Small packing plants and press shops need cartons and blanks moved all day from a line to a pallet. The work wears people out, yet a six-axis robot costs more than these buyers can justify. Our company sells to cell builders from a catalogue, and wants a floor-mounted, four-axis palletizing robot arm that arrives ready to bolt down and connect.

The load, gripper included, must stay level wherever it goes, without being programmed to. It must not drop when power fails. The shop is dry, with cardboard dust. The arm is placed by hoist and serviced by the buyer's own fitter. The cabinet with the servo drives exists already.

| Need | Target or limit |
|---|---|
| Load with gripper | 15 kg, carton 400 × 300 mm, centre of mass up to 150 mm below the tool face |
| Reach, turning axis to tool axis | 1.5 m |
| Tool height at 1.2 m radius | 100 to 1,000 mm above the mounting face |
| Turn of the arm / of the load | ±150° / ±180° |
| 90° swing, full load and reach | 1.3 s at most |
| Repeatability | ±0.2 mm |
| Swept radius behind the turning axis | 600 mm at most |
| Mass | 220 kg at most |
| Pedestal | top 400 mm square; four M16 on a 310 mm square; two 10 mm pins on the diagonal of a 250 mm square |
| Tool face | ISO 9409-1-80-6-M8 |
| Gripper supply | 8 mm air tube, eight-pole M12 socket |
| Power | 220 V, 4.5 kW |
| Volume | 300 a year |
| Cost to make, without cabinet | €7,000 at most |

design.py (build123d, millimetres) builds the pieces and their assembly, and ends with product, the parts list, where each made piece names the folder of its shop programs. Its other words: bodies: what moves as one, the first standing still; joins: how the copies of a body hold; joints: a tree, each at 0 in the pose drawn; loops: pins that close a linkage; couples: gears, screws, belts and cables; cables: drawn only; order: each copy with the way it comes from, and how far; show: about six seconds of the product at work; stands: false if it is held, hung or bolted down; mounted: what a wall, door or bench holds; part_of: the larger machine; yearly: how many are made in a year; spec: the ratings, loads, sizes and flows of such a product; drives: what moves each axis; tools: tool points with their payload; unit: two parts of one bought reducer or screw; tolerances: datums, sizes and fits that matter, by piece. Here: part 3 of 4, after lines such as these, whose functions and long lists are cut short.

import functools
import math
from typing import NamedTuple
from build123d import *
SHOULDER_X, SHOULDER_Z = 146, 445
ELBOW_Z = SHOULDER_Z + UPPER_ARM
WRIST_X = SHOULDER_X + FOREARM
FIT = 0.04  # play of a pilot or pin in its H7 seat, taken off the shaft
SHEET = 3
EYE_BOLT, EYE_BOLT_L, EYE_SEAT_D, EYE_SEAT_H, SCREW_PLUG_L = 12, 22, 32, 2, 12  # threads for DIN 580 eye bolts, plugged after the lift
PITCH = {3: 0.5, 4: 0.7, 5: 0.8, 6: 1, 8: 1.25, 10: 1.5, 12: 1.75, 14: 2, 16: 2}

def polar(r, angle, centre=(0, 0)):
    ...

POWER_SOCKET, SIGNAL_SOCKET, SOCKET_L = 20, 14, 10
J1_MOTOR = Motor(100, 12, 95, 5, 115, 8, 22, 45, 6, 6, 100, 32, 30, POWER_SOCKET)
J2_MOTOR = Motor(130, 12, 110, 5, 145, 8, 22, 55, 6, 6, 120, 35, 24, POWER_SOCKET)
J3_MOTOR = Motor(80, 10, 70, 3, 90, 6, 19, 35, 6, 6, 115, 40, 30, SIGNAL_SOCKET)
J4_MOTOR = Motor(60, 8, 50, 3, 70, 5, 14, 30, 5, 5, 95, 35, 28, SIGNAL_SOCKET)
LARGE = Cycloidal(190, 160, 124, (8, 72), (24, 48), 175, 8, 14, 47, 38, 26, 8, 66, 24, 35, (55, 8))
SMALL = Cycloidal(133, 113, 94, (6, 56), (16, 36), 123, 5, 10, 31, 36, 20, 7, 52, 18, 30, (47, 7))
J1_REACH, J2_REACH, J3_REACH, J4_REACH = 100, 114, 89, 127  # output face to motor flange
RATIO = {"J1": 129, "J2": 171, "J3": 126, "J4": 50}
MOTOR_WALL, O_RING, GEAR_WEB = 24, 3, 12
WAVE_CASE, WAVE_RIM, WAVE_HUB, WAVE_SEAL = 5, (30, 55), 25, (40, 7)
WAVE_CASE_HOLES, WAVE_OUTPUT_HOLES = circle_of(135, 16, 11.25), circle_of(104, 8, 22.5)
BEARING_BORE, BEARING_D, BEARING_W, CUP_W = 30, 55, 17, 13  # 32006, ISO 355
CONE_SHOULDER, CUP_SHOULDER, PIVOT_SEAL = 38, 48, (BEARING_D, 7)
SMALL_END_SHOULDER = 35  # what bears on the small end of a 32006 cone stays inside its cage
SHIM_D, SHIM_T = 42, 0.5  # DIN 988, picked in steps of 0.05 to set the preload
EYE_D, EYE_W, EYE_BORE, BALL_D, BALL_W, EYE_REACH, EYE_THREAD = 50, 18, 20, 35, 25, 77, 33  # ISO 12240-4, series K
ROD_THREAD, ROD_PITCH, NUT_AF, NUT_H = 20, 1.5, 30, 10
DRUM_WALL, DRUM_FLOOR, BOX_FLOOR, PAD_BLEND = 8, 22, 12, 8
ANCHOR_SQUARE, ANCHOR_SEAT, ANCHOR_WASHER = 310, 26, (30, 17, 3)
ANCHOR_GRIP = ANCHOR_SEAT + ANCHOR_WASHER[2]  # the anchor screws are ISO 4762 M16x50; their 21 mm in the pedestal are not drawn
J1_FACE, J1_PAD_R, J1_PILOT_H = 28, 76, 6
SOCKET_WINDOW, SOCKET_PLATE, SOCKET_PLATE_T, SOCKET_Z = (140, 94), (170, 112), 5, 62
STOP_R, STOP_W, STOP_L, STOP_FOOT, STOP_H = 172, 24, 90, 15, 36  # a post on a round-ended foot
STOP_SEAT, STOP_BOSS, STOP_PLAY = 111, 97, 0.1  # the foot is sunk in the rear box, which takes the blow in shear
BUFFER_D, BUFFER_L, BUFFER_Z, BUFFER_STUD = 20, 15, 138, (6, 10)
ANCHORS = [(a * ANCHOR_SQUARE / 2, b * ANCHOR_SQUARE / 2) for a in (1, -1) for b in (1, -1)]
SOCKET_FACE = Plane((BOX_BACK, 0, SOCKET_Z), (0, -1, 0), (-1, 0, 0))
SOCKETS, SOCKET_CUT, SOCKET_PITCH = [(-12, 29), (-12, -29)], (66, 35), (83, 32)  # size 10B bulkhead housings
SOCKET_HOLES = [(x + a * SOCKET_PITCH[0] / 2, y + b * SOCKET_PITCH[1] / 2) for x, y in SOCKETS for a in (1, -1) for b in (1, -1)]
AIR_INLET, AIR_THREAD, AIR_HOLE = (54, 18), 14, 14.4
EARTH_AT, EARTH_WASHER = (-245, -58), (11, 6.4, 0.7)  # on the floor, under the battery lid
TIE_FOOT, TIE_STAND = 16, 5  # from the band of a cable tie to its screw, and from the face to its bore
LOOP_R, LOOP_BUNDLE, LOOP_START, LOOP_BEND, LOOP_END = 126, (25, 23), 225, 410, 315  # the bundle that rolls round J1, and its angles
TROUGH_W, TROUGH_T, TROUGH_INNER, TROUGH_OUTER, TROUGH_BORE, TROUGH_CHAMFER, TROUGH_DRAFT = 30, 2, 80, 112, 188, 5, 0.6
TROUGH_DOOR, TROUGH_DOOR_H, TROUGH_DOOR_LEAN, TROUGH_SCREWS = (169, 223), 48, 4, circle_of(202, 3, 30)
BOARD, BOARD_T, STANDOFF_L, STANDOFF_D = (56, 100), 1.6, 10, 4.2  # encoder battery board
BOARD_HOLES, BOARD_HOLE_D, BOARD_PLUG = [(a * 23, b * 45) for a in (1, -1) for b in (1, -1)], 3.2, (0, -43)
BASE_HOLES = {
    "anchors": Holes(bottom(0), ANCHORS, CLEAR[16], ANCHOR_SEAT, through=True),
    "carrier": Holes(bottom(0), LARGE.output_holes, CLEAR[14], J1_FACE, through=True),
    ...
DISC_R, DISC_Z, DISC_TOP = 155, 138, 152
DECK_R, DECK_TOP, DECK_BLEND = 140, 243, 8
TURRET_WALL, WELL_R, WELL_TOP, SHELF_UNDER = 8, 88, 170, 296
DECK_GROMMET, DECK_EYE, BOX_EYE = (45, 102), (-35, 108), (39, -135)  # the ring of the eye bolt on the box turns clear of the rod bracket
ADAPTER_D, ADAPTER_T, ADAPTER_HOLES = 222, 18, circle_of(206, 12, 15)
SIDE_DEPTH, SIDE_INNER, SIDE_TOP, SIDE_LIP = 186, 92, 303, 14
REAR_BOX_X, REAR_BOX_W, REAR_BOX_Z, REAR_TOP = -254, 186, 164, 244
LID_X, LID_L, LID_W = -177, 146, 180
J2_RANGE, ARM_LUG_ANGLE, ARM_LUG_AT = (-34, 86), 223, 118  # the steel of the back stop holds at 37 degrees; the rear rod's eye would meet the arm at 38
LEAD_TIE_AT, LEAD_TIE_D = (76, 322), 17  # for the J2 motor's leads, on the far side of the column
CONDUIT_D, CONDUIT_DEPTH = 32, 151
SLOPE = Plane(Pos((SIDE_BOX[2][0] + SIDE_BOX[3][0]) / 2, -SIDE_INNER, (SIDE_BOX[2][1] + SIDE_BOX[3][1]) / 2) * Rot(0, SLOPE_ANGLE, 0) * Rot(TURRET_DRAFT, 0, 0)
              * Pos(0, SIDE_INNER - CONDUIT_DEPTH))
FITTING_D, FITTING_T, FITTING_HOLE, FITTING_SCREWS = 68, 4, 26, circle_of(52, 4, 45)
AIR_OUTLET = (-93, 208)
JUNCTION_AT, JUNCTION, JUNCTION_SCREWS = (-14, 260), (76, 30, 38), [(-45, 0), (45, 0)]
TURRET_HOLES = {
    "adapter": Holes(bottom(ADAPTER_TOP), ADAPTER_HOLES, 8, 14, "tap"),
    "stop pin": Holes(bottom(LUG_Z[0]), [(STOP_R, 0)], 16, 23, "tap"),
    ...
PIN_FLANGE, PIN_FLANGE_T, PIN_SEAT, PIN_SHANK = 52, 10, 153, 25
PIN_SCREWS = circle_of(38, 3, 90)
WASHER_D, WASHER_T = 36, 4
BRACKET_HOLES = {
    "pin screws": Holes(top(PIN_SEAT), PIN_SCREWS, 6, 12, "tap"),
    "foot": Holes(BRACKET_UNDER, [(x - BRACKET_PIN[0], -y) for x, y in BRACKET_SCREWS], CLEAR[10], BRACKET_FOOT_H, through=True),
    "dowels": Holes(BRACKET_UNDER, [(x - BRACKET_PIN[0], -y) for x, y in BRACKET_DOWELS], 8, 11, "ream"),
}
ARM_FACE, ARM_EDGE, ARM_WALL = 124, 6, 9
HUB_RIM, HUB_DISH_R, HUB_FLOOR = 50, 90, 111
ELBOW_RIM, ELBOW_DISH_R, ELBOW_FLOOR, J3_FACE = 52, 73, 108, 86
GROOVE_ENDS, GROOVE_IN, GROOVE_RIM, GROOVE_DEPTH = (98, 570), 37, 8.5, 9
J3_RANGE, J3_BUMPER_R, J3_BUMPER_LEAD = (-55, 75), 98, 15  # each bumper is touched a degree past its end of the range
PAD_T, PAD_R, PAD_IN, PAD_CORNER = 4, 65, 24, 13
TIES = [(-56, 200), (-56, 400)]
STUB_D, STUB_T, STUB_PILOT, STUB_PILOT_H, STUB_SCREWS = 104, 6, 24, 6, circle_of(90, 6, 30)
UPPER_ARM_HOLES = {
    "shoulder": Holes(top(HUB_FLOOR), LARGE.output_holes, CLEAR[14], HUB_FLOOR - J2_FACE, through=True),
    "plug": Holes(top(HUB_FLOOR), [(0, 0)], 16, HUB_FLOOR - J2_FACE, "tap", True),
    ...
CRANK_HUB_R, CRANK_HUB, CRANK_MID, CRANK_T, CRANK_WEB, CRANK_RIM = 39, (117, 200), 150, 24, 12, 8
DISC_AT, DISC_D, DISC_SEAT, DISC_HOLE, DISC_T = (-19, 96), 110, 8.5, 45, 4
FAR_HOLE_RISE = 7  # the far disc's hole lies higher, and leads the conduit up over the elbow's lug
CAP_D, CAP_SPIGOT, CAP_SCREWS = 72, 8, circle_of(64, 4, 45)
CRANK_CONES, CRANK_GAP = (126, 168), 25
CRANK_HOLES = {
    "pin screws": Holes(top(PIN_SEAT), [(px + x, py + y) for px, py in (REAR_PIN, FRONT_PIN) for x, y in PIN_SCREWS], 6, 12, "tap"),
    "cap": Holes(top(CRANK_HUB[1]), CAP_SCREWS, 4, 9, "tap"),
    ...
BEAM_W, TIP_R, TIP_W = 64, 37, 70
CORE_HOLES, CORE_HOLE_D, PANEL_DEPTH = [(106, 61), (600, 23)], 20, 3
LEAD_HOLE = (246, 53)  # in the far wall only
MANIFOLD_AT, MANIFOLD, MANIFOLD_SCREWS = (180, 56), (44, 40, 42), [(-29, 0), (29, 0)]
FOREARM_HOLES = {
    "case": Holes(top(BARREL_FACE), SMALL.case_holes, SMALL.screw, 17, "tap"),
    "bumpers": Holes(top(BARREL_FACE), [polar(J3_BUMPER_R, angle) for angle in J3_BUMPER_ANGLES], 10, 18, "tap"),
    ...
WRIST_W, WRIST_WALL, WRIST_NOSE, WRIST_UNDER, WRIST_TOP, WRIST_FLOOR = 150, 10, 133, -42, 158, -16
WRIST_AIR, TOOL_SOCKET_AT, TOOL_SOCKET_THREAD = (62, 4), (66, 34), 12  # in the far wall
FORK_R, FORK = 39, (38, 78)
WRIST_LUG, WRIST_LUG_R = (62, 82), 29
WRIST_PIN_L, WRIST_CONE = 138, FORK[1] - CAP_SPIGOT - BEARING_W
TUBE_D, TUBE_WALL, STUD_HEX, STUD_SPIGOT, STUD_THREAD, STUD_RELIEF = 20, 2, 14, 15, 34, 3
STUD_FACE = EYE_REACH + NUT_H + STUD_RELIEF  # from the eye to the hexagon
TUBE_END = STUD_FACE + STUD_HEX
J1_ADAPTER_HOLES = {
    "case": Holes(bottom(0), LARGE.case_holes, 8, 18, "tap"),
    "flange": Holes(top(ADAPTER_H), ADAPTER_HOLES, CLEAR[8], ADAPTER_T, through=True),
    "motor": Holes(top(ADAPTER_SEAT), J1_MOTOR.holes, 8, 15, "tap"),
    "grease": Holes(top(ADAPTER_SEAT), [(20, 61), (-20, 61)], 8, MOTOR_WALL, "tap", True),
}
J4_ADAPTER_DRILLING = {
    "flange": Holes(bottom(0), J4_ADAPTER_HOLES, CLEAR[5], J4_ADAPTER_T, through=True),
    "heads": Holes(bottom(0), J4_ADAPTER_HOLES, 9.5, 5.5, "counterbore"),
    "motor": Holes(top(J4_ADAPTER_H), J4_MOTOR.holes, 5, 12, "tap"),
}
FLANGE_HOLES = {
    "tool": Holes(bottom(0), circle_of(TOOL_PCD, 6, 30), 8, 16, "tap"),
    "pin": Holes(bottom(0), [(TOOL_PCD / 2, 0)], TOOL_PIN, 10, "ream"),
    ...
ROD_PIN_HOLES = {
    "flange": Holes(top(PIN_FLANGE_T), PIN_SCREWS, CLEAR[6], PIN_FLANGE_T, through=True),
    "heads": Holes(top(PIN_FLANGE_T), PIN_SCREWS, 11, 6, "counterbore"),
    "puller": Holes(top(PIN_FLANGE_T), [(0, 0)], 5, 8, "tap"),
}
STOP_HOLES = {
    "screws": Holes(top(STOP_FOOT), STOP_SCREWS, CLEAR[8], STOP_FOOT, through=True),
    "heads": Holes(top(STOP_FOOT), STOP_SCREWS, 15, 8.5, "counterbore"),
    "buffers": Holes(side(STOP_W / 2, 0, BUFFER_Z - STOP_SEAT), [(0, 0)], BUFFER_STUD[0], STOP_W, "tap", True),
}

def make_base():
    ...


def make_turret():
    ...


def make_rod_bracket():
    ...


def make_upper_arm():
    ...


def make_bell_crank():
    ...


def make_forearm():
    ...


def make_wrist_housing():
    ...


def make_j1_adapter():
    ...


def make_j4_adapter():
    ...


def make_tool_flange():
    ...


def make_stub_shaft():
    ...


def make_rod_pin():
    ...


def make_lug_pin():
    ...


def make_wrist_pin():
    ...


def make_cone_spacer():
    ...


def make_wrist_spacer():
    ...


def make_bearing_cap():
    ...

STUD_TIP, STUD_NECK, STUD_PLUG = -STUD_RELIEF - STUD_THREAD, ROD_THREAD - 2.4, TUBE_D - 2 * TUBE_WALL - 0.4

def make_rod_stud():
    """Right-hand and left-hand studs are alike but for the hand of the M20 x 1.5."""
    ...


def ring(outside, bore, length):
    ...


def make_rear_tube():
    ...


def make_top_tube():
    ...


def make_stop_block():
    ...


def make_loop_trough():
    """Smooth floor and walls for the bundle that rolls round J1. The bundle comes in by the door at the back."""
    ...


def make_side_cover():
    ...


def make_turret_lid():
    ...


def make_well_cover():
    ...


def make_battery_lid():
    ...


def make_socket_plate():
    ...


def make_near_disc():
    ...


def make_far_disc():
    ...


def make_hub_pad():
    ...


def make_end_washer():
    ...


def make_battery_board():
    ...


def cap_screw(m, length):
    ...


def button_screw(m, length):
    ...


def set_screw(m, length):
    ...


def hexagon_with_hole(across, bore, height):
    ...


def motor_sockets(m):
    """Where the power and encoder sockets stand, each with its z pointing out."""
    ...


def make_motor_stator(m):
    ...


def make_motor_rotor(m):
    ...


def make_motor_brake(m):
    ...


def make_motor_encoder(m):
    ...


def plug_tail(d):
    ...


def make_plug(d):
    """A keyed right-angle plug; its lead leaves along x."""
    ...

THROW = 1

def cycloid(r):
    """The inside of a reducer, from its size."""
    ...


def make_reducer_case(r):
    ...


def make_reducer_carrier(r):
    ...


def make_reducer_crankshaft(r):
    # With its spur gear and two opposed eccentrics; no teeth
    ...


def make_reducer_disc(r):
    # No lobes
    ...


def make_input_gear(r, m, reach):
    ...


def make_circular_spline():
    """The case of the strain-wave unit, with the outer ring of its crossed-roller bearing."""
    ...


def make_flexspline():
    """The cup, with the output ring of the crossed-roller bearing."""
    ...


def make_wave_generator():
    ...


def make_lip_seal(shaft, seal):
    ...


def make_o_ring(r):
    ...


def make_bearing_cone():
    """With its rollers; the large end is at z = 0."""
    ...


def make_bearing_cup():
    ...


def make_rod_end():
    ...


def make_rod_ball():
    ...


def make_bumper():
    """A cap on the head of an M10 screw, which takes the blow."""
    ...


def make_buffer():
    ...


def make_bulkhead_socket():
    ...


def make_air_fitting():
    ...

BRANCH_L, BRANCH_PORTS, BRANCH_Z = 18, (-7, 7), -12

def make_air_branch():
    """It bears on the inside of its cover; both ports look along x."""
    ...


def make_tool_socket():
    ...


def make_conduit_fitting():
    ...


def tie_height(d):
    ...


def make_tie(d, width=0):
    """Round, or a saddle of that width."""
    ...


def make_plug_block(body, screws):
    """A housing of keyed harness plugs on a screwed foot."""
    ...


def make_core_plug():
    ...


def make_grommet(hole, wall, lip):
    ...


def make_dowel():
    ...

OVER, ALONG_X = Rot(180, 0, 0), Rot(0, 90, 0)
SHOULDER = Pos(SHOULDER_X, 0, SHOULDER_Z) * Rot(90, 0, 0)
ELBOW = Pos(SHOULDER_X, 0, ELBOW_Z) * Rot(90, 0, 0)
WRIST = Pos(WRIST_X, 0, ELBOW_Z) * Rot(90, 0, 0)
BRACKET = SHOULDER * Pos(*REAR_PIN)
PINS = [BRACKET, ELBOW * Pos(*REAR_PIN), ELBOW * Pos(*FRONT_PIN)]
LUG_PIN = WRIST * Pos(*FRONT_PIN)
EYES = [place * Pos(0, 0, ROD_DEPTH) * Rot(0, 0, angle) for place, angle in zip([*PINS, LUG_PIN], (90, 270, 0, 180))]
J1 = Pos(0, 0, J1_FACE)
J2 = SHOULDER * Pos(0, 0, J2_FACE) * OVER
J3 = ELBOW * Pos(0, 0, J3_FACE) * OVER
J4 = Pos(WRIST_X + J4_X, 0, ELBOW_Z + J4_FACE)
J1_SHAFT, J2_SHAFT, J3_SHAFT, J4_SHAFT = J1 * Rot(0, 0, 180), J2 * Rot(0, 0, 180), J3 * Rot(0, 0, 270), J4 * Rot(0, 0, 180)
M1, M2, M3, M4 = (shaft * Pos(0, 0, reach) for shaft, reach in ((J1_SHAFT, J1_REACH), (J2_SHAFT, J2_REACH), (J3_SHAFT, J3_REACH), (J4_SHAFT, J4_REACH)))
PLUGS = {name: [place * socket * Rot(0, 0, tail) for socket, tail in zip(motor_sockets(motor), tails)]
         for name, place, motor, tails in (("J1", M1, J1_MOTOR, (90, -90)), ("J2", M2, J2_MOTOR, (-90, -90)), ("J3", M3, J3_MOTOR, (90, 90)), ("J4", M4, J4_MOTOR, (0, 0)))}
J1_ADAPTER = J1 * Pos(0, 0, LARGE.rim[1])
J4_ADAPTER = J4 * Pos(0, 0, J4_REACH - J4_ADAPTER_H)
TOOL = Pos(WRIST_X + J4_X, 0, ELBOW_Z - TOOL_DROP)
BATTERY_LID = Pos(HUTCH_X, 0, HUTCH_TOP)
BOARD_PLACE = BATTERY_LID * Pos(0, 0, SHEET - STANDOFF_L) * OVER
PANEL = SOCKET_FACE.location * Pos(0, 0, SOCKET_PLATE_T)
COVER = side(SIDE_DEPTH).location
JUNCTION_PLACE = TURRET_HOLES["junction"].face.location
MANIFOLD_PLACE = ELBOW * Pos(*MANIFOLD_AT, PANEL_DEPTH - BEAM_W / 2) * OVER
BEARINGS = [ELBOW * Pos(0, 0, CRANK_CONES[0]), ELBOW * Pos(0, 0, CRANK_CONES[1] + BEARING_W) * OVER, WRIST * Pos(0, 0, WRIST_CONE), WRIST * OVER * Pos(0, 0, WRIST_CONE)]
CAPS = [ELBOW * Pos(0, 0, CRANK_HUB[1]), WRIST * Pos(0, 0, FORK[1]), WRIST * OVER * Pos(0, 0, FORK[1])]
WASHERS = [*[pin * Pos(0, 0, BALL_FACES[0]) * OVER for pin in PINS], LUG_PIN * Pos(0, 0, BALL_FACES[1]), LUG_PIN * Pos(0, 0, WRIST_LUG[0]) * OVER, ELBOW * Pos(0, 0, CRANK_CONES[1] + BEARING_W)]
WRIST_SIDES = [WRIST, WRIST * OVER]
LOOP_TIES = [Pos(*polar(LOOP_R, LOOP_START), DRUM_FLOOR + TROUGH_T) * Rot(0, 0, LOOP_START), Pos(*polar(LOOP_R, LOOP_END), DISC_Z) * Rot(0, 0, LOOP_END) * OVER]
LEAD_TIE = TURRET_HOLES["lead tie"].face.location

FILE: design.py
STOP = Pos(-STOP_R, 0, STOP_SEAT)
BRANCH = COVER * Pos(*AIR_OUTLET)
WRIST_OUTLET, TOOL_SOCKET = (WRIST * Pos(*at, -WRIST_W / 2) * OVER for at in (WRIST_AIR, TOOL_SOCKET_AT))
BUMPERS = TURRET_HOLES["bumpers"].places() + [ELBOW * place for place in FOREARM_HOLES["bumpers"].places()]


def on(place, holes, lift=0):
    return [place * spot for spot in holes.places(lift)]


def spots(place, points, z=0, turn=Pos()):
    return [place * Pos(x, y, z) * turn for x, y in points]


def discs_of(place, r):
    return [place * Pos(way * THROW, 0, z) for z, way in zip(cycloid(r).discs, (1, -1))]


def end_screw_of(place, m):
    return place * Pos(0, 0, -m.shaft_l - GEAR_WEB) * OVER * cap_screw(m.end_screw, 25)


if __name__ == "__main__":
    large_case, large_carrier, large_crank, large_disc = (make(LARGE) for make in (make_reducer_case, make_reducer_carrier, make_reducer_crankshaft, make_reducer_disc))
    small_crank, small_disc = make_reducer_crankshaft(SMALL), make_reducer_disc(SMALL)
    large_seal, large_o_ring = make_lip_seal(LARGE.hub, LARGE.seal), make_o_ring(LARGE)
    power_plug, signal_plug, socket, air_fitting = make_plug(POWER_SOCKET), make_plug(SIGNAL_SOCKET), make_bulkhead_socket(), make_air_fitting()
    cone, cup, cap, washer, rod_pin = make_bearing_cone(), make_bearing_cup(), make_bearing_cap(), make_end_washer(), make_rod_pin()
    rod_end, ball, stud, lock_nut = make_rod_end(), make_rod_ball(), make_rod_stud(), hexagon_with_hole(NUT_AF, ROD_THREAD, NUT_H)
    pad, spacer, tie, loop_tie, core_plug, dowel = make_hub_pad(), make_wrist_spacer(), make_tie(CONDUIT_D), make_tie(*LOOP_BUNDLE[::-1]), make_core_plug(), make_dowel()
    shim, pivot_seal, air_nut = ring(SHIM_D, BEARING_BORE + 0.1, SHIM_T), make_lip_seal(CONE_SHOULDER, PIVOT_SEAL), hexagon_with_hole(17, AIR_THREAD, 4)
    standoff, anchor_washer = ring(STANDOFF_D, 3, STANDOFF_L), ring(*ANCHOR_WASHER)
    grommet, bush, bumper, buffer = make_grommet(CORE_HOLE_D, 1.2, 1), make_grommet(DISC_HOLE, 3, 3), make_bumper(), make_buffer()
    assembly = Compound(children=[
        Pos() * make_base(),  # Base-1
        *[place * anchor_washer for place in spots(Pos(), ANCHORS, ANCHOR_SEAT)],  # Anchor washer
        *[place * cap_screw(16, ANCHOR_GRIP) for place in spots(Pos(), ANCHORS, ANCHOR_GRIP)],  # Anchor screw
        BASE_HOLES["centre"].places(-J1_FACE + 13)[0] * set_screw(16, 12),  # Centre plug, thread sealant-1
        BASE_HOLES["drain plug"].places(-0.5)[0] * set_screw(12, SCREW_PLUG_L),  # Drain plug, thread sealant-1
        STOP * make_stop_block(),  # Stop block-1
        *[place * cap_screw(8, 20) for place in BASE_HOLES["stop"].places(STOP_FOOT - STOP_HOLES["heads"].depth)],  # Stop block screw
        *[STOP * Rot(0, 0, angle) * STOP_HOLES["buffers"].places()[0] * buffer for angle in (0, 180)],  # Buffer
        Pos(0, 0, DRUM_FLOOR) * make_loop_trough(),  # Loop trough-1
        *[place * button_screw(4, 8) for place in spots(Pos(), TROUGH_SCREWS, DRUM_FLOOR + TROUGH_T)],  # Trough screw
        SOCKET_FACE.location * make_socket_plate(),  # Socket plate-1
        *[place * button_screw(5, 12) for place in BASE_HOLES["socket plate"].places(SOCKET_PLATE_T)],  # Socket plate screw
        PANEL * Pos(*SOCKETS[0]) * socket,  # Signal socket-1
        PANEL * Pos(*SOCKETS[1]) * socket,  # Power socket-1
        *[place * button_screw(4, 8) for place in spots(PANEL, SOCKET_HOLES, 4)],  # Socket screw
        PANEL * Pos(*AIR_INLET) * air_fitting,  # Air fitting-1
        SOCKET_FACE.location * Pos(*AIR_INLET) * OVER * air_nut,  # Air fitting nut-1
        Pos(*EARTH_AT, BOX_FLOOR) * ring(*EARTH_WASHER),  # Earth washer-1
        Pos(*EARTH_AT, BOX_FLOOR + EARTH_WASHER[2]) * cap_screw(6, 10),  # Earth screw-1
        *[place * loop_tie for place in LOOP_TIES],  # Loop tie
        LEAD_TIE * make_tie(LEAD_TIE_D),  # Lead tie-1
        BATTERY_LID * make_battery_lid(),  # Battery lid-1
        *[place * button_screw(4, 10) for place in BASE_HOLES["lid"].places(SHEET)],  # Battery lid screw
        *[place * standoff for place in spots(BATTERY_LID, BOARD_HOLES, SHEET, OVER)],  # Standoff
        BOARD_PLACE * make_battery_board(),  # Battery board-1
        *[place * button_screw(3, 6) for place in spots(BOARD_PLACE, BOARD_HOLES, BOARD_T)],  # Board screw
        J1 * large_carrier,  # J1 reducer carrier-1
        *[place * large_crank for place in spots(J1, cycloid(LARGE).cranks)],  # J1 reducer crankshaft
        *[place * large_disc for place in discs_of(J1, LARGE)],  # J1 reducer disc
        *[place * cap_screw(14, 35) for place in BASE_HOLES["carrier"].places(-BASE_HOLES["carrier heads"].depth)],  # J1 carrier screw
        J1 * large_case,  # J1 reducer case-1
        J1_SHAFT * make_input_gear(LARGE, J1_MOTOR, J1_REACH),  # J1 input gear-1
        *[place * cap_screw(8, 40) for place in spots(J1, LARGE.case_holes, LARGE.rim[0], OVER)],  # J1 case screw
        *[place * Pos(0, 0, LARGE.rim[1] + 8) * large_o_ring for place in (J1, J2)],  # Large O-ring
        *[place * Pos(0, 0, -MOTOR_WALL) * large_seal for place in (M1, M2)],  # Large lip seal
        J1_ADAPTER * make_j1_adapter(),  # J1 adapter-1
        *[place * cap_screw(8, 30) for place in TURRET_HOLES["adapter"].places(ADAPTER_T)],  # J1 adapter screw
        M1 * make_motor_stator(J1_MOTOR),  # J1 motor stator-1
        M1 * make_motor_rotor(J1_MOTOR),  # J1 motor rotor-1
        M1 * make_motor_brake(J1_MOTOR),  # J1 motor brake-1
        M1 * make_motor_encoder(J1_MOTOR),  # J1 motor encoder-1
        *[place * cap_screw(8, 25) for at, m in ((M1, J1_MOTOR), (M2, J2_MOTOR)) for place in spots(at, m.holes, m.plate)],  # Large motor screw
        *[end_screw_of(place, motor) for place, motor in ((M1, J1_MOTOR), (M2, J2_MOTOR), (M3, J3_MOTOR))],  # Input gear screw, thread lock
        *[place * set_screw(8, 8) for place in on(J1_ADAPTER, J1_ADAPTER_HOLES["grease"]) + TURRET_HOLES["grease"].places() + on(ELBOW, FOREARM_HOLES["grease"]) + on(ELBOW, CRANK_HOLES["grease"], -0.5)],  # Grease plug, thread sealant
        Pos() * make_turret(),  # Turret-1
        TURRET_HOLES["stop pin"].places()[0] * cap_screw(16, 20),  # J1 stop pin-1
        Pos(0, 0, DECK_TOP) * make_well_cover(),  # Well cover-1
        *[place * button_screw(4, 8) for place in TURRET_HOLES["well cover"].places(SHEET)],  # Well cover screw
        *[TURRET_HOLES[name].places()[0] * set_screw(EYE_BOLT, SCREW_PLUG_L) for name in ("cheek eye", "deck eye", "box eye")],  # Lifting hole plug
        JUNCTION_PLACE * make_plug_block(JUNCTION, JUNCTION_SCREWS),  # Turret plug block-1
        *[place * cap_screw(4, 10) for place in spots(JUNCTION_PLACE, JUNCTION_SCREWS, 4) + spots(MANIFOLD_PLACE, MANIFOLD_SCREWS, 4)],  # Plug block screw
        COVER * make_side_cover(),  # Side cover-1
        BRANCH * make_air_branch(),  # Air branch-1
        BRANCH * Pos(0, 0, SHEET) * air_nut,  # Air fitting nut-2
        *[place * button_screw(4, 8) for place in TURRET_HOLES["cover"].places(SHEET)],  # Side cover screw
        Pos(LID_X, 0, REAR_TOP) * make_turret_lid(),  # Turret lid-1
        *[place * cap_screw(4, 8) for place in TURRET_HOLES["lid"].places(SHEET)],  # Turret lid screw

        SLOPE.location * make_conduit_fitting(),  # Conduit fitting-1
        *[place * button_screw(4, 10) for place in TURRET_HOLES["fitting"].places(FITTING_T)],  # Fitting screw
        *[place * dowel for place in TURRET_HOLES["dowels"].places(-10)],  # Dowel
        BRACKET * make_rod_bracket(),  # Rod bracket-1
        *[place * cap_screw(10, 35) for place in TURRET_HOLES["bracket"].places(BRACKET_HOLES["foot"].depth)],  # Bracket screw
        *[place * cap_screw(10, 16) for place in BUMPERS],  # Stop pin
        *[place * bumper for place in BUMPERS],  # Bumper
        J2 * large_case,  # J2 reducer case-1
        J2 * large_carrier,  # J2 reducer carrier-1
        *[place * large_crank for place in spots(J2, cycloid(LARGE).cranks)],  # J2 reducer crankshaft
        *[place * large_disc for place in discs_of(J2, LARGE)],  # J2 reducer disc
        J2_SHAFT * make_input_gear(LARGE, J2_MOTOR, J2_REACH),  # J2 input gear-1
        *[place * cap_screw(8, 40) for place in spots(J2, LARGE.case_holes, LARGE.rim[0], OVER)],  # J2 case screw
        M2 * make_motor_stator(J2_MOTOR),  # J2 motor stator-1
        M2 * make_motor_rotor(J2_MOTOR),  # J2 motor rotor-1
        M2 * make_motor_brake(J2_MOTOR),  # J2 motor brake-1
        M2 * make_motor_encoder(J2_MOTOR),  # J2 motor encoder-1
        *[PLUGS[joint][0] * power_plug for joint in ("J1", "J2")],  # Large power plug
        *[PLUGS[joint][0] * signal_plug for joint in ("J3", "J4")],  # Small power plug
        *[plugs[1] * signal_plug for plugs in PLUGS.values()],  # Encoder plug
        SHOULDER * make_upper_arm(),  # Upper arm-1
        *[SHOULDER * Pos(0, 0, HUB_FLOOR) * Rot(0, 0, angle) * pad for angle in (0, 180)],  # Hub pad
        *[place * cap_screw(14, 40) for place in on(SHOULDER, UPPER_ARM_HOLES["shoulder"], PAD_T)],  # J2 carrier screw
        on(SHOULDER, UPPER_ARM_HOLES["plug"])[0] * set_screw(16, 12),  # Centre plug, thread sealant-2
        *[place * tie for place in spots(SHOULDER, TIES, ARM_FACE - GROOVE_DEPTH)],  # Conduit tie
        *[place * button_screw(4, 8) for place in on(SHOULDER, UPPER_ARM_HOLES["ties"], 2) + [at * Pos(0, -TIE_FOOT, 2) for at in (*LOOP_TIES, LEAD_TIE)]],  # Tie screw
        J3 * make_reducer_case(SMALL),  # J3 reducer case-1
        J3 * make_reducer_carrier(SMALL),  # J3 reducer carrier-1
        *[place * small_crank for place in spots(J3, cycloid(SMALL).cranks)],  # J3 reducer crankshaft
        *[place * small_disc for place in discs_of(J3, SMALL)],  # J3 reducer disc
        J3_SHAFT * make_input_gear(SMALL, J3_MOTOR, J3_REACH),  # J3 input gear-1
        *[place * cap_screw(SMALL.screw, 35) for place in spots(J3, SMALL.case_holes, SMALL.rim[0], OVER)],  # J3 case screw
        *[place * cap_screw(10, 25) for place in on(SHOULDER, UPPER_ARM_HOLES["elbow"], -UPPER_ARM_HOLES["elbow heads"].depth)],  # J3 carrier screw
        J3 * Pos(0, 0, SMALL.rim[1] + 8) * make_o_ring(SMALL),  # Small O-ring-1
        M3 * Pos(0, 0, -20) * make_lip_seal(SMALL.hub, SMALL.seal),  # J3 lip seal-1
        ELBOW * make_forearm(),  # Forearm-1
        M3 * make_motor_stator(J3_MOTOR),  # J3 motor stator-1
        M3 * make_motor_rotor(J3_MOTOR),  # J3 motor rotor-1
        M3 * make_motor_brake(J3_MOTOR),  # J3 motor brake-1
        M3 * make_motor_encoder(J3_MOTOR),  # J3 motor encoder-1
        *[place * cap_screw(6, 20) for place in spots(M3, J3_MOTOR.holes, J3_MOTOR.plate)],  # J3 motor screw
        MANIFOLD_PLACE * make_plug_block(MANIFOLD, MANIFOLD_SCREWS),  # Forearm plug block-1
        *[place * core_plug for place in spots(ELBOW, CORE_HOLES, BEAM_W / 2 - PANEL_DEPTH) + spots(ELBOW, CORE_HOLES[:1], PANEL_DEPTH - BEAM_W / 2, OVER)],  # Core plug
        *[place * grommet for place in spots(ELBOW, (LEAD_HOLE, CORE_HOLES[1]), PANEL_DEPTH - BEAM_W / 2, OVER) + TURRET_HOLES["grommet"].places()],  # Grommet
        ELBOW * Pos(0, 0, ELBOW_FLOOR) * make_stub_shaft(),  # Stub shaft-1
        *[place * cap_screw(6, 16) for place in on(SHOULDER, UPPER_ARM_HOLES["stub"], STUB_T)],  # Stub screw
        *[place * cone for place in BEARINGS],  # Bearing cone
        *[place * cup for place in BEARINGS],  # Bearing cup
        ELBOW * Pos(0, 0, CRANK_CONES[0] + BEARING_W) * make_cone_spacer(),  # Cone spacer-1
        ELBOW * Pos(0, 0, CRANK_CONES[1] - SHIM_T) * ring(SMALL_END_SHOULDER, BEARING_BORE + 0.1, SHIM_T),  # Crank shim-1
        *[face * Pos(0, 0, WRIST_CONE - SHIM_T) * shim for face in WRIST_SIDES],  # Shim
        *[place * pivot_seal for place in (ELBOW * Pos(0, 0, CRANK_HUB[0]), *[face * Pos(0, 0, FORK[0]) for face in WRIST_SIDES])],  # Pivot seal
        ELBOW * make_bell_crank(),  # Bell crank-1
        *[place * cap for place in CAPS],  # Bearing cap
        *[place * button_screw(4, 10) for at in CAPS for place in spots(at, CAP_SCREWS, SHEET)],  # Bearing cap screw
        ELBOW * Pos(*DISC_AT, CRANK_MID + DISC_SEAT) * make_near_disc(),  # Near disc-1
        ELBOW * Pos(*DISC_AT, CRANK_MID - DISC_SEAT - DISC_T) * make_far_disc(),  # Far disc-1
        *[ELBOW * Pos(*DISC_AT, CRANK_MID) * turn * Pos(0, 0, DISC_SEAT + DISC_T) * bush for turn in (Pos(), Pos(0, FAR_HOLE_RISE) * OVER)],  # Conduit bush
        *[place * OVER * cap_screw(4, 25) for place in on(ELBOW, CRANK_HOLES["disc"], -2 * DISC_SEAT - DISC_T)],  # Disc screw
        *[place * button_screw(5, 12) for place in on(ELBOW, CRANK_HOLES["studs"])],  # Crank screw
        *[place * Pos(0, 0, PIN_SEAT) * rod_pin for place in PINS],  # Rod pin
        *[place * cap_screw(6, 14) for pin in PINS for place in spots(pin, PIN_SCREWS, PIN_SEAT + PIN_FLANGE_T - ROD_PIN_HOLES["heads"].depth)],  # Rod pin screw, thread lock
        *[place * washer for place in WASHERS],  # End washer
        *[place * Pos(0, 0, WASHER_T) * cap_screw(10, 20) for place in WASHERS],  # End screw, thread lock
        *[place * rod_end for place in EYES[::2]],  # Right-hand rod end
        *[place * rod_end for place in EYES[1::2]],  # Left-hand rod end
        *[place * ball for place in EYES[::2]],  # Right-hand ball
        *[place * ball for place in EYES[1::2]],  # Left-hand ball
        *[place * Pos(EYE_REACH) * ALONG_X * lock_nut for place in EYES[::2]],  # Right-hand lock nut
        *[place * Pos(EYE_REACH) * ALONG_X * lock_nut for place in EYES[1::2]],  # Left-hand lock nut
        *[place * Pos(STUD_FACE) * ALONG_X * stud for place in EYES[::2]],  # Right-hand stud
        *[place * Pos(STUD_FACE) * ALONG_X * stud for place in EYES[1::2]],  # Left-hand stud
        EYES[0] * Pos(TUBE_END) * ALONG_X * make_rear_tube(),  # Rear tube-1
        EYES[2] * Pos(TUBE_END) * ALONG_X * make_top_tube(),  # Top tube-1
        WRIST * make_wrist_housing(),  # Wrist housing-1
        WRIST_OUTLET * air_fitting,  # Air fitting-2
        WRIST_OUTLET * Pos(0, 0, -WRIST_WALL) * OVER * air_nut,  # Air fitting nut-3
        TOOL_SOCKET * make_tool_socket(),  # Tool socket-1
        TOOL_SOCKET * Pos(0, 0, -WRIST_WALL) * OVER * hexagon_with_hole(15, TOOL_SOCKET_THREAD, 4),  # Tool socket nut-1
        WRIST * make_wrist_pin(),  # Wrist pin-1
        on(ELBOW, FOREARM_HOLES["pin screw"], (BEARING_BORE - FIT / 2) / 2 + 16 - TIP_R)[0] * set_screw(10, 16),  # Wrist pin screw, thread lock-1
        *[face * Pos(0, 0, TIP_W / 2) * spacer for face in WRIST_SIDES],  # Wrist spacer
        LUG_PIN * Pos(0, 0, WRIST_LUG[1]) * make_lug_pin(),  # Lug pin-1
        J4_ADAPTER * make_j4_adapter(),  # J4 adapter-1
        J4_ADAPTER * make_lip_seal(WAVE_HUB, WAVE_SEAL),  # J4 lip seal-1
        *[place * cap_screw(5, 14) for place in on(J4_ADAPTER, J4_ADAPTER_DRILLING["heads"], -J4_ADAPTER_DRILLING["heads"].depth)],  # J4 adapter screw, thread lock
        M4 * make_motor_stator(J4_MOTOR),  # J4 motor stator-1
        M4 * make_motor_rotor(J4_MOTOR),  # J4 motor rotor-1
        M4 * make_motor_brake(J4_MOTOR),  # J4 motor brake-1
        M4 * make_motor_encoder(J4_MOTOR),  # J4 motor encoder-1
        *[place * cap_screw(5, 18) for place in spots(M4, J4_MOTOR.holes, J4_MOTOR.plate)],  # J4 motor screw
        J4 * make_circular_spline(),  # Circular spline-1
        J4 * make_flexspline(),  # Flexspline-1
        J4_SHAFT * make_wave_generator(),  # Wave generator-1
        end_screw_of(M4, J4_MOTOR),  # Wave generator screw, thread lock-1
        *[place * cap_screw(6, 40) for place in spots(J4, WAVE_CASE_HOLES, WAVE_RIM[0], OVER)],  # J4 case screw
        TOOL * make_tool_flange(),  # Tool flange-1
        *[place * cap_screw(6, 30) for place in on(TOOL, FLANGE_HOLES["heads"], -FLANGE_HOLES["heads"].depth)],  # Tool flange screw
    ])


# ================================================================ product
ORANGE, BLACK = "#f4511a paint", "black paint"
NEAR, FAR, ABOVE, BELOW, AHEAD, BEHIND = [0, -1, 0], [0, 1, 0], [0, 0, 1], [0, 0, -1], [1, 0, 0], [-1, 0, 0]


def xyz(place, *point):
    return [round(v, 3) for v in (place * Pos(*point)).position]


def way(place, direction):
    return [round(b - a, 4) for a, b in zip(place.position, (place * Pos(*direction)).position)]


def copies(name, last=1, first=1):
    return [f"{name}-{k}" for k in range(first, last + 1)]


def made(name, material, finish):
    return {name: {"folder": name.lower().replace(" ", "_").replace("-", "_"), "material": material, "finish": finish}}


def bought(name, grams, finish, material="steel", **more):
    return {"bought": name, "grams": grams, "finish": finish, "material": material, **more}


def screws(size, *names, finish="blackened steel"):
    return {name: {"bought": size, "finish": finish} for name in names}


def thread(male, d, pitch, start, end):
    return {"male": male, "d": d, "pitch": pitch, "from": list(start), "to": list(end)}


def motor_pieces(joint, m, name, grams):
    power, signal = (thread(True, d, 1, xyz(place), xyz(place, 0, 0, SOCKET_L)) for place, d in zip(motor_sockets(m), (m.socket, SIGNAL_SOCKET)))
    name += ", 23-bit absolute encoder, PTC thermal protector"
    end = thread(False, m.end_screw, PITCH[m.end_screw], (0, 0, -m.shaft_l), (0, 0, 16 - m.shaft_l))
    return {f"{joint} motor stator": bought(name, grams[0], BLACK, threads=[power]), f"{joint} motor rotor": bought(name, grams[1], "steel", threads=[end]),
            f"{joint} motor encoder": bought(name, grams[2], "black plastic", "aluminium", threads=[signal]), f"{joint} motor brake": bought(name, grams[3], BLACK)}


def reducer_pieces(joint, r, name, grams):
    holes = [thread(False, r.out_screw, PITCH[r.out_screw], (*at, 0), (*at, r.cheek - 2)) for at in r.output_holes]
    return {f"{joint} reducer case": bought(name, grams[0], "blackened steel"), f"{joint} reducer carrier": bought(name, grams[1], "steel", threads=holes),
            f"{joint} reducer crankshaft": bought(name, grams[2], "steel"), f"{joint} reducer disc": bought(name, grams[3], "steel"), f"{joint} input gear": bought(name, grams[4], "steel")}


def rod_end_pieces(hand, code):
    name = f"female rod end {code}20T/K, M20x1.5 {hand.lower()}, maintenance-free"
    return {f"{hand} rod end": bought(name, 300, "zinc steel", threads=[thread(False, ROD_THREAD, ROD_PITCH, (EYE_REACH, 0, 0), (EYE_REACH - EYE_THREAD, 0, 0))]),
            f"{hand} ball": bought(name, 80, "chrome"),
            f"{hand} stud": made(f"{hand} stud", "mild steel S235", BLACK)[f"{hand} stud"] | {"threads": [thread(True, ROD_THREAD, ROD_PITCH, (0, 0, -STUD_RELIEF), (0, 0, STUD_TIP))]}}


def plug_piece(name, d, grams):
    return bought(name, grams, "black plastic", "PA6", threads=[thread(False, d, 1, (0, 0, 0), (0, 0, SOCKET_L))])


def stator(joint):
    return [f"{joint} motor {part}-1" for part in ("stator", "encoder", "brake")]


def motor(joint):
    return [*stator(joint), f"{joint} motor rotor-1"]


def carrier(joint):
    return [f"{joint} reducer carrier-1", *copies(f"{joint} reducer crankshaft", 2), *copies(f"{joint} reducer disc", 2)]


def reducer(joint):
    return [f"{joint} reducer case-1", *carrier(joint), f"{joint} input gear-1"]


def rod(k, tube):
    return [tube, *[f"{hand} {part}-{k}" for hand in ("Right-hand", "Left-hand") for part in ("rod end", "lock nut", "stud")]]


def pin_end(k):
    return [f"End washer-{k}", f"End screw, thread lock-{k}"]


def put(names, direction=None, travel=0):
    step = {"put": names if isinstance(names, list) else [names]}
    return step | ({"from": direction, "travel": travel} if direction else {})


def group(name, *steps):
    return {"group": name, "steps": list(steps)}


def sealed_reducer(joint, o_ring):
    return group(f"{joint} reducer", put(reducer(joint)), {"put": [o_ring], "in_place": "opened"})


def rod_group(name, k, tube, along):
    ends = (("Right-hand", [-v for v in along]), ("Left-hand", along))
    return group(name, put(tube), *[put(f"{hand} stud-{k}", out, 20) for hand, out in ends], *[put(f"{hand} lock nut-{k}", out, 40) for hand, out in ends],
                 *[put([f"{hand} rod end-{k}", f"{hand} ball-{k}"], out, 30) for hand, out in ends])


def hinge(name, on_body, moves, place, axis, limits=None, **more):
    return {"name": name, "type": "hinge", "on": on_body, "moves": moves, "at": xyz(place), "axis": axis, **({"range": list(limits)} if limits else {}), **more}


def lead(d, *points, finish="black rubber"):
    return {"d": d, "finish": finish, "through": [list(point) for point in points]}


def from_plug(body, joint, k, d):
    return (body, xyz(PLUGS[joint][k], *plug_tail(d)), way(PLUGS[joint][k], (1, 0, 0)))


def drum_loop(out, inward):
    """One strand of the bundle: from its tie half a turn along the trough, a bend upward, and back to its tie under the turret.

    out and inward: where it lies in the bundle, away from J1 and from the floor toward the inside of the bend."""
    r, low, high = LOOP_R + out, DRUM_FLOOR + TROUGH_T + inward, DISC_Z - 0.3 - inward
    bend = (high - low) / 2

    def point(body, angle, z, sense, climb=0):
        return (body, [*polar(r, angle), z], [*polar(sense, angle + 90), climb])

    def in_bend(body, angle):
        ahead, rise = polar(1, angle - 90)
        return point(body, LOOP_BEND + math.degrees(ahead * bend / r), low + bend * (1 + rise), -rise, ahead)

    return [point("base", LOOP_START, low + TIE_STAND, 1), *[point("base", a, low, 1) for a in (270, 315, 360)], *[in_bend("base" if a <= 90 else "turret", a) for a in range(0, 181, 45)],
            point("turret", 360, high, -1), point("turret", LOOP_END, high - TIE_STAND, -1)]


def in_lead_tie(x):
    return ("turret", xyz(LEAD_TIE, x, 0, tie_height(LEAD_TIE_D)), BELOW)


def in_deck(x, y):
    return ("turret", [DECK_GROMMET[0] + x, DECK_GROMMET[1] + y, DECK_TOP - 3], BELOW)


def into_junction(x):
    return ("turret", [x, -SIDE_INNER - TURRET_WALL - 19, JUNCTION_AT[1] - JUNCTION[1] / 2], ABOVE)


def on_forearm(x, y, z, direction):
    return ("forearm", [SHOULDER_X + x, y, ELBOW_Z + z], direction)


def through_forearm(side, z, *out):
    """From the forearm's plug block, in at the lead hole, along the hollow chord and out at the far core hole. side and z: where it lies in the bundle."""
    (x0, z0), (x1, z1) = LEAD_HOLE, CORE_HOLES[1]
    return [on_forearm(MANIFOLD_AT[0] + MANIFOLD[0] / 2, 62 + side, z0 + z, AHEAD), on_forearm(x0 + side, 27, z0 + z, [0.1, -1, 0]), on_forearm(x0 + 42, side - 10, z0 - 5 + z, AHEAD),
            on_forearm(400, side - 10, 39 + z, [1, 0, -0.08]), on_forearm(x1 - 42, side - 10, z1 + 3 + z, AHEAD), on_forearm(x1 - side, 27, z1 + z, [0.1, 1, 0.1]),
            on_forearm(x1 + 6 - side, 58 - z, z1 + 32, [0.15, 0, 1]), on_forearm(x1 + 36, 28 - side, 84 - z, [0.7, -0.7, 0]), *out]


def on_wrist(x, y, z, direction):
    return ("wrist", [WRIST_X + x, y, ELBOW_Z + z], direction)


def over_elbow(r, angle, depth, outward):
    """A point of the conduit above the elbow; outward is its climb on the way to the far side."""
    (x, z), (dx, dz) = polar(r, angle), polar(outward, angle)
    return ("bell crank", [SHOULDER_X + x, -depth, ELBOW_Z + z], [dx, 1, dz])


def into_conduit(y):
    return ("turret", xyz(SLOPE.location, 0, y, FITTING_T), way(SLOPE.location, (0, 0, 1)))


def from_branch(k):
    return ("turret", xyz(BRANCH, BRANCH_L, BRANCH_PORTS[k], BRANCH_Z), [2 * k - 1, 0, 0])


WAVE_UNIT = "strain wave reducer unit size 32, 50:1, 76 N m, with Oldham input hub and crossed-roller output bearing"
TAPER_BEARING = "tapered roller bearing 32006, 30 x 55 x 17"
TIE_DEPTH = ARM_FACE - GROOVE_DEPTH + tie_height(CONDUIT_D)
DISC_CENTRE = (SHOULDER_X + DISC_AT[0], ELBOW_Z + DISC_AT[1])

product = {
    "name": "Four-axis palletizing robot arm",
    "yearly": 300,
    "pieces": {
        **made("Base", "cast iron", BLACK), **made("J1 adapter", "cast iron", "cast iron"), **made("Turret", "ductile iron", ORANGE),
        **made("Rod bracket", "ductile iron", ORANGE), **made("Upper arm", "ductile iron", ORANGE), **made("Forearm", "aluminium A356", ORANGE),
        **made("Bell crank", "aluminium A356", ORANGE), **made("Wrist housing", "aluminium A356", ORANGE),
        **made("J4 adapter", "aluminium 6061-T6", BLACK), **made("Tool flange", "aluminium 6061-T6", BLACK),
        **made("Bearing cap", "aluminium 6061-T6", BLACK), **made("Stub shaft", "steel C45", "blackened steel"),
        **made("Rod pin", "steel C45", ORANGE), **made("Lug pin", "steel C45", "zinc steel"), **made("Wrist pin", "steel C45", "blackened steel"),
        **made("Cone spacer", "steel C45", "blackened steel"), **made("Wrist spacer", "steel C45", "blackened steel"),
        **made("Rear tube", "mild steel S235", BLACK), **made("Top tube", "mild steel S235", BLACK), **made("Stop block", "steel C45", "blackened steel"),
        **made("Side cover", "steel DC01", BLACK), **made("Turret lid", "steel DC01", BLACK), **made("Battery lid", "steel DC01", BLACK),
        **made("Well cover", "steel DC01", BLACK), **made("Loop trough", "PP", "black plastic"),
        **made("Socket plate", "mild steel S235", BLACK), **made("Near disc", "mild steel S235", BLACK), **made("Far disc", "mild steel S235", BLACK),
        **made("Hub pad", "steel C45", "blackened steel"), **made("End washer", "steel C45", "zinc steel"), **made("Battery board", "FR4", "green plastic"),
        **motor_pieces("J1", J1_MOTOR, "AC servo motor 100 flange 220 V 1.5 kW 4.8 N m 3000 rpm (5000 at most), 24 V brake 8 N m", (3100, 1300, 250, 1100)),
        **motor_pieces("J2", J2_MOTOR, "AC servo motor 130 flange 220 V 2 kW 6.4 N m 3000 rpm (4500 at most), 24 V brake 10 N m", (5600, 2000, 300, 1900)),
        **motor_pieces("J3", J3_MOTOR, "AC servo motor 80 flange 220 V 1 kW 3.2 N m 3000 rpm (5000 at most), 24 V brake 3.2 N m", (2100, 900, 200, 700)),
        **motor_pieces("J4", J4_MOTOR, "AC servo motor 60 flange 220 V 400 W 1.27 N m 3000 rpm, 24 V brake 1.3 N m", (950, 350, 150, 450)),
        **reducer_pieces("J1", LARGE, "two-stage cycloidal reducer RV frame 80N, 129:1, 780 N m, with angular-contact main bearings", (4300, 3200, 260, 380, 330)),
        **reducer_pieces("J2", LARGE, "two-stage cycloidal reducer RV frame 80N, 171:1, 780 N m, with angular-contact main bearings", (4300, 3200, 260, 380, 400)),
        **reducer_pieces("J3", SMALL, "two-stage cycloidal reducer RV frame 25N, 126:1, 245 N m, with angular-contact main bearings", (1650, 1400, 130, 190, 190)),
        "Circular spline": bought(WAVE_UNIT, 1750, "blackened steel"), "Wave generator": bought(WAVE_UNIT, 450, "steel"),
        "Flexspline": bought(WAVE_UNIT, 1100, "blackened steel", threads=[thread(False, 6, 1, (*at, 0), (*at, 14)) for at in WAVE_OUTPUT_HOLES]),
        "Bearing cone": bought(TAPER_BEARING, 115, "steel"), "Bearing cup": bought(TAPER_BEARING, 55, "steel"),
        "Shim": bought("shim ring DIN 988 30 x 42 x 0.5", 3, "steel"), "Pivot seal": bought("radial lip seal 38 x 55 x 7", 14, "black rubber", "rubber NBR"),
        "Crank shim": bought("precision shim ring 30 x 35 x 0.5", 1, "steel"),
        **rod_end_pieces("Right-hand", "SI"), **rod_end_pieces("Left-hand", "SIL"),
        **screws("ISO4035 M20x1.5", "Right-hand lock nut"),
        "Left-hand lock nut": bought("thin nut M20x1.5 left-hand", 36, "blackened steel", threads=[thread(False, ROD_THREAD, ROD_PITCH, (0, 0, 0), (0, 0, NUT_H))]),
        "Large lip seal": bought("radial lip seal 35 x 55 x 8", 18, "black rubber", "rubber NBR"), "J3 lip seal": bought("radial lip seal 30 x 47 x 7", 12, "black rubber", "rubber NBR"),
        "J4 lip seal": bought("radial lip seal 25 x 40 x 7", 9, "black rubber", "rubber NBR"),
        "Large O-ring": {"bought": "ORING 155x3"}, "Small O-ring": {"bought": "ORING 108x3"},
        "Bumper": bought("polyurethane buffer cap 26 x 12 for an M10 socket head", 5, "orange plastic", "TPU"),
        "Buffer": bought("polyurethane stud buffer 20 x 15, M6 x 10", 9, "black plastic", "TPU", threads=[thread(True, BUFFER_STUD[0], 1, (0, 0, 0), (0, 0, -BUFFER_STUD[1]))]),
        "Core plug": bought("rubber blanking plug 20", 2, "black rubber", "rubber NBR"), "Grommet": bought("rubber cable grommet 20", 1, "black rubber", "rubber NBR"),
        "Power socket": bought("heavy-duty modular bulkhead socket size 10B, 400 V: 6 poles of 40 A, 8 poles of 16 A and earth", 210, "grey paint", "aluminium"),
        "Signal socket": bought("heavy-duty bulkhead socket size 10B, 42 poles, 250 V 10 A", 190, "grey paint", "aluminium"),
        "Large power plug": plug_piece("keyed right-angle motor plug M20, 6 poles, 30 A", POWER_SOCKET, 60),
        "Small power plug": plug_piece("keyed right-angle motor plug M14, 6 poles, 15 A", SIGNAL_SOCKET, 25),
        "Encoder plug": plug_piece("keyed right-angle encoder plug M14, 7 poles", SIGNAL_SOCKET, 25),
        "Turret plug block": bought("harness terminal block with keyed plugs, 60 poles, 30 A", 160, "grey plastic", "PA6"),
        "Forearm plug block": bought("conduit end housing with keyed plugs, 34 poles, 15 A, and a coupling for 8 mm air tube", 110, "black plastic", "PA6"),
        "Conduit fitting": bought("flanged conduit gland for 32 mm conduit", 35, "black plastic", "PA6"),
        "Conduit bush": bought("rubber grommet 45 for 32 mm conduit", 4, "black rubber", "rubber NBR"),
        "Conduit tie": bought("screw-mount cable tie for 32 mm conduit", 4, "black plastic", "PA6"),
        "Loop tie": bought("screw-mount saddle clamp for a 25 x 23 bundle", 4, "black plastic", "PA6"), "Lead tie": bought("screw-mount cable clamp for a 17 mm bundle", 3, "black plastic", "PA6"),
        "Earth washer": bought("serrated contact washer DIN 6798 A M6", 0.4, "zinc steel"),
        "Air fitting nut": bought("bulkhead nut M14x1", 4, "nickel", "brass", threads=[thread(False, AIR_THREAD, 1, (0, 0, 0), (0, 0, 4))]),
        "Air fitting": bought("push-in bulkhead air fitting M14x1 for 8 mm tube", 25, "nickel", "brass", threads=[thread(True, AIR_THREAD, 1, (0, 0, 0), (0, 0, -16))]),
        "Air branch": bought("push-in bulkhead branch M14x1 for 8 mm tube, two ports inside and a self-sealing outlet", 40, "nickel", "brass", threads=[thread(True, AIR_THREAD, 1, (0, 0, 0), (0, 0, 12))]),
        "Tool socket": bought("panel socket M12, 8 poles, 30 V 2 A", 18, "nickel", "brass", threads=[thread(True, TOOL_SOCKET_THREAD, 1, (0, 0, 0), (0, 0, -16))]),
        "Tool socket nut": bought("panel nut M12x1", 3, "nickel", "brass", threads=[thread(False, TOOL_SOCKET_THREAD, 1, (0, 0, 0), (0, 0, 4))]),
        "Anchor screw": bought("socket head anchor screw M16, drawn to the floor", 110, "blackened steel", hosted=True, threads=[thread(True, 16, PITCH[16], (0, 0, -10), (0, 0, -ANCHOR_GRIP))]),
        **screws("ISO7089 M16", "Anchor washer"), **screws("ISO4762 M16x20", "J1 stop pin"), **screws("ISO4026 M12x12", "Drain plug, thread sealant", "Lifting hole plug"),
        **screws("ISO4762 M14x35", "J1 carrier screw"), **screws("ISO4762 M14x40", "J2 carrier screw"),
        **screws("ISO4762 M10x16", "Stop pin"), **screws("ISO4762 M10x20", "End screw, thread lock"), **screws("ISO4762 M10x25", "J3 carrier screw"), **screws("ISO4762 M10x35", "Bracket screw"),
        **screws("ISO4762 M8x20", "Stop block screw"), **screws("ISO4762 M8x25", "Large motor screw"), **screws("ISO4762 M8x30", "J1 adapter screw"),
        **screws("ISO4762 M8x40", "J1 case screw", "J2 case screw"), **screws("ISO4762 M6x14", "Rod pin screw, thread lock"), **screws("ISO4762 M6x16", "Stub screw"),
        **screws("ISO4762 M6x20", "J3 motor screw"), **screws("ISO4762 M6x25", "Input gear screw, thread lock"), **screws("ISO4762 M6x30", "Tool flange screw"),
        **screws("ISO4762 M5x35", "J3 case screw"), **screws("ISO4762 M6x40", "J4 case screw"), **screws("ISO4762 M6x10", "Earth screw", finish="zinc steel"),
        **screws("ISO4762 M5x14", "J4 adapter screw, thread lock"), **screws("ISO4762 M5x18", "J4 motor screw"), **screws("ISO4762 M5x25", "Wave generator screw, thread lock"),
        **screws("ISO4762 M4x8", "Turret lid screw"), **screws("ISO4762 M4x10", "Plug block screw"), **screws("ISO4762 M4x25", "Disc screw"),
        **screws("ISO7380 M5x12", "Socket plate screw"), **screws("ISO7380 M5x12", "Crank screw", finish="zinc steel"), **screws("ISO7380 M3x6", "Board screw", finish="zinc steel"),
        **screws("ISO7380 M4x8", "Socket screw", "Side cover screw", "Tie screw", "Trough screw", "Well cover screw"), **screws("ISO7380 M4x10", "Battery lid screw", "Fitting screw", "Bearing cap screw"),
        **screws("ISO4026 M16x12", "Centre plug, thread sealant"), **screws("ISO4026 M10x16", "Wrist pin screw, thread lock"), **screws("ISO4026 M8x8", "Grease plug, thread sealant"),
        **screws("ISO2338 8x20", "Dowel", finish="steel"), **screws("STANDOFF M3x10", "Standoff", finish="zinc steel"),
    },
    "bodies": {
        "base": ["Base-1"],
        "turret": ["Turret-1", "J1 adapter-1", "J1 reducer case-1", "J2 reducer case-1", *stator("J1"), *stator("J2"), *copies("J1 case screw", 16), *copies("J2 case screw", 16),
                   *copies("J1 adapter screw", 12), *copies("Large motor screw", 8), *copies("Large O-ring", 2), *copies("Large lip seal", 2), *copies("Grease plug, thread sealant", 4),
                   *copies("Large power plug", 2), *copies("Encoder plug", 2), "J1 stop pin-1", *copies("Stop pin", 2), "Loop tie-2", "Lead tie-1", *copies("Tie screw", 5, 4), "Air fitting nut-2", "Turret plug block-1", *copies("Plug block screw", 2), "Side cover-1", "Air branch-1",
                   "Well cover-1", *copies("Well cover screw", 3), "Grommet-3", *copies("Lifting hole plug", 3),
                   *copies("Side cover screw", 7), "Turret lid-1", *copies("Turret lid screw", 4), "Conduit fitting-1", *copies("Fitting screw", 4), *copies("Dowel", 2),
                   "Rod bracket-1", *copies("Bracket screw", 2), *copies("Bumper", 2), "Rod pin-1", *copies("Rod pin screw, thread lock", 3), *pin_end(1), "Right-hand ball-1"],
        "upper arm": ["Upper arm-1", *carrier("J2"), *carrier("J3"), *copies("Hub pad", 2), *copies("J2 carrier screw", 6), *copies("J3 carrier screw", 6), "Centre plug, thread sealant-2",
                      *copies("Conduit tie", 2), *copies("Tie screw", 2), "Stub shaft-1", *copies("Stub screw", 6), *copies("Bearing cone", 2), "Cone spacer-1", "Crank shim-1", *pin_end(6)],
        "forearm": ["Forearm-1", "J3 reducer case-1", *stator("J3"), *copies("J3 case screw", 16), *copies("J3 motor screw", 4), "Small O-ring-1", "J3 lip seal-1",
                    *copies("Grease plug, thread sealant", 6, 5), "Small power plug-1", "Encoder plug-3", "Forearm plug block-1", *copies("Plug block screw", 4, 3), *copies("Core plug", 3), *copies("Grommet", 2),
                    *copies("Stop pin", 4, 3), *copies("Bumper", 4, 3), *copies("Shim", 2), "Wrist pin-1", "Wrist pin screw, thread lock-1", *copies("Wrist spacer", 2), *copies("Bearing cone", 4, 3)],
        "bell crank": ["Bell crank-1", "Pivot seal-1", *copies("Bearing cup", 2), *copies("Grease plug, thread sealant", 8, 7), "Bearing cap-1", *copies("Bearing cap screw", 4), "Near disc-1", "Far disc-1",
                       *copies("Conduit bush", 2), *copies("Disc screw", 3), *copies("Crank screw", 2), *copies("Rod pin", 3, 2), *copies("Rod pin screw, thread lock", 9, 4), *pin_end(2), *pin_end(3), "Left-hand ball-1", "Right-hand ball-2"],
        "rear rod": rod(1, "Rear tube-1"),
        "top rod": rod(2, "Top tube-1"),
        "wrist": ["Wrist housing-1", *copies("Pivot seal", 3, 2), *copies("Bearing cup", 4, 3), *copies("Bearing cap", 3, 2), *copies("Bearing cap screw", 12, 5), "Lug pin-1", *pin_end(4), *pin_end(5), "Left-hand ball-2",
                  "J4 adapter-1", "J4 lip seal-1", *copies("J4 adapter screw, thread lock", 4), *stator("J4"), *copies("J4 motor screw", 4), "Small power plug-2", "Encoder plug-4",
                  "Circular spline-1", *copies("J4 case screw", 16), "Air fitting-2", "Air fitting nut-3", "Tool socket-1", "Tool socket nut-1"],
        "flange": ["Tool flange-1", "Flexspline-1", *copies("Tool flange screw", 8)],
        **{f"J{k} rotor": [f"J{k} motor rotor-1", f"J{k} input gear-1", f"Input gear screw, thread lock-{k}"] for k in (1, 2, 3)},
        "J4 rotor": ["J4 motor rotor-1", "Wave generator-1", "Wave generator screw, thread lock-1"],
    },
    "joins": [
        *[[f"{hand} stud-{k}", tube, "weld"] for k, tube in ((1, "Rear tube-1"), (2, "Top tube-1")) for hand in ("Right-hand", "Left-hand")],  # TIG, all round
        # The standoffs clinch themselves into the sheet, and the dowels are m6 in H7; both are drawn at their nominal size
        *[[standoff, "Battery lid-1", "press"] for standoff in copies("Standoff", 4)], *[[dowel, "Turret-1", "press"] for dowel in copies("Dowel", 2)],
        *[[plug, "Forearm-1", "press"] for plug in copies("Core plug", 3) + copies("Grommet", 2)], ["Grommet-3", "Turret-1", "press"], ["Conduit bush-1", "Near disc-1", "press"], ["Conduit bush-2", "Far disc-1", "press"],
        ["Large lip seal-1", "J1 adapter-1", "press"], ["Large lip seal-2", "Turret-1", "press"], ["J3 lip seal-1", "Forearm-1", "press"], ["J4 lip seal-1", "J4 adapter-1", "press"],
        ["Pivot seal-1", "Bell crank-1", "press"], *[[seal, "Wrist housing-1", "press"] for seal in copies("Pivot seal", 3, 2)], *[[f"Bumper-{k}", f"Stop pin-{k}", "press"] for k in (1, 2, 3, 4)],
    ],

    "joints": [
        hinge("J1", "base", "turret", J1, ABOVE, (-165, 165)),
        hinge("J2", "turret", "upper arm", J2, FAR, J2_RANGE),
        # The controller also keeps the forearm between 20 degrees above and 75 below level, which one range cannot say
        hinge("J3", "upper arm", "forearm", J3, FAR, J3_RANGE, after={"J2": 15}),
        hinge("crank pivot", "upper arm", "bell crank", ELBOW * Pos(0, 0, CRANK_MID), FAR),
        hinge("wrist pivot", "forearm", "wrist", WRIST, FAR),
        # All four rod eyes are ball joints; in the plane of the arm they work as hinges
        hinge("rear rod eye", "turret", "rear rod", EYES[0], FAR),
        hinge("top rod eye", "bell crank", "top rod", EYES[2], FAR),
        hinge("J4", "wrist", "flange", J4, ABOVE, (-360, 360)),
        hinge("J1 motor", "turret", "J1 rotor", M1, ABOVE), hinge("J2 motor", "turret", "J2 rotor", M2, FAR),
        hinge("J3 motor", "forearm", "J3 rotor", M3, FAR), hinge("J4 motor", "wrist", "J4 rotor", M4, ABOVE),
    ],
    "loops": [{"between": ["rear rod", "bell crank"], "at": xyz(EYES[1]), "axis": FAR}, {"between": ["top rod", "wrist"], "at": xyz(EYES[3]), "axis": FAR}],
    "couples": [
        *[{"follows": f"{joint} motor", "drive": joint, "ratio": sense * RATIO[joint], "between": [f"{joint} input gear-1", f"{joint} reducer carrier-1"], "unit": True}
          for joint, sense in (("J1", -1), ("J2", 1), ("J3", -1))],
        {"follows": "J4 motor", "drive": "J4", "ratio": -RATIO["J4"], "between": ["Wave generator-1", "Flexspline-1"], "unit": True},
    ],
    # Rated torque is the motor's, times the ratio and 0.8 (0.7 in the strain-wave unit), or the reducer's own rating if that is less.
    "drives": [{"joint": joint, "by": [f"{joint} motor stator-1", f"{joint} motor rotor-1"], "rated": rated, "peak": peak, "speed": speed, "brake": True}
               for joint, rated, peak, speed in (("J1", 490, 1470, 148), ("J2", 780, 1950, 115), ("J3", 245, 612, 148), ("J4", 44, 133, 360))],
    "tools": [{"on": "Tool flange-1", "at": xyz(TOOL), "payload_kg": 15}],
    # Rails, all from the cabinet, which is left out:
    #   four servo drives on 220 V, through the power socket: J1 9 A (27 peak) and J2 11 A (25 peak) on its 40 A poles and 2.5 mm2 cores,
    #     J3 5 A (13 peak) and J4 2.8 A (8.4 peak) on its 16 A poles and 1 mm2 cores, and earth to the earth screw and every motor
    #   24 V, 2.7 A, from the brake relays through the signal socket to the four brakes, from the plug blocks on in their motors' power leads
    #   5 V, 1 A, from the drives through the signal socket to the four encoders; 3.6 V from the battery board keeps their turn counts
    #   24 V, 1.5 A, and six signals, through the signal socket to the tool socket on the wrist
    # Both trunks end at the turret plug block. It feeds J1 and J2 directly, and J3, J4 and the tool through the conduit and the forearm plug block.
    # Each trunk is a loose lay of fine-stranded ETFE cores, of 3 mm at most, in a gliding sleeve, so that the J1 loop bends them at 16 diameters.
    # The stop buttons are on the cabinet and the pendant: their safety relay has the drives ramp down (stop category 1), then takes the torque off
    # and lets all four brakes close. When the power fails, the brakes close at once.
    # The five leads from the turret plug block to the conduit are drawn as one, and the ties are drawn just clear of what they grip
    # The orange leads are the air tube from the base to the wrist, and the green one ends in a ring lug under the earth screw
    "cables": [
        lead(16, ("base", xyz(PANEL, *SOCKETS[1], -22), AHEAD), ("base", [-175, -6, 35], [1, -0.5, 0]), *drum_loop(-4.5, 8), ("turret", [40, -116, 126], [-1, -0.25, 0.15]),
             ("turret", [-8, -121, 184], ABOVE), into_junction(4)),
        lead(12, ("base", xyz(PANEL, *SOCKETS[0], -22), AHEAD), ("base", [-180, -10, 62], [1, -0.6, -0.3]), *drum_loop(6.5, 17), ("turret", [22, -130, 120], [-1, -0.1, 0.2]),
             ("turret", [-24, -127, 178], ABOVE), into_junction(-12)),
        lead(8, ("base", xyz(PANEL, *AIR_INLET, -16), AHEAD), ("base", [-170, -56, 44], [1, -0.1, -0.4]), *drum_loop(8.5, 4), ("turret", [48, -125, 131], [-1, -0.3, 0.2]),
             ("turret", [16, -131, 170], [-0.2, 0, 1]), ("turret", [-12, -160, 202], [-0.8, -0.6, 0]), from_branch(0), finish="orange plastic"),
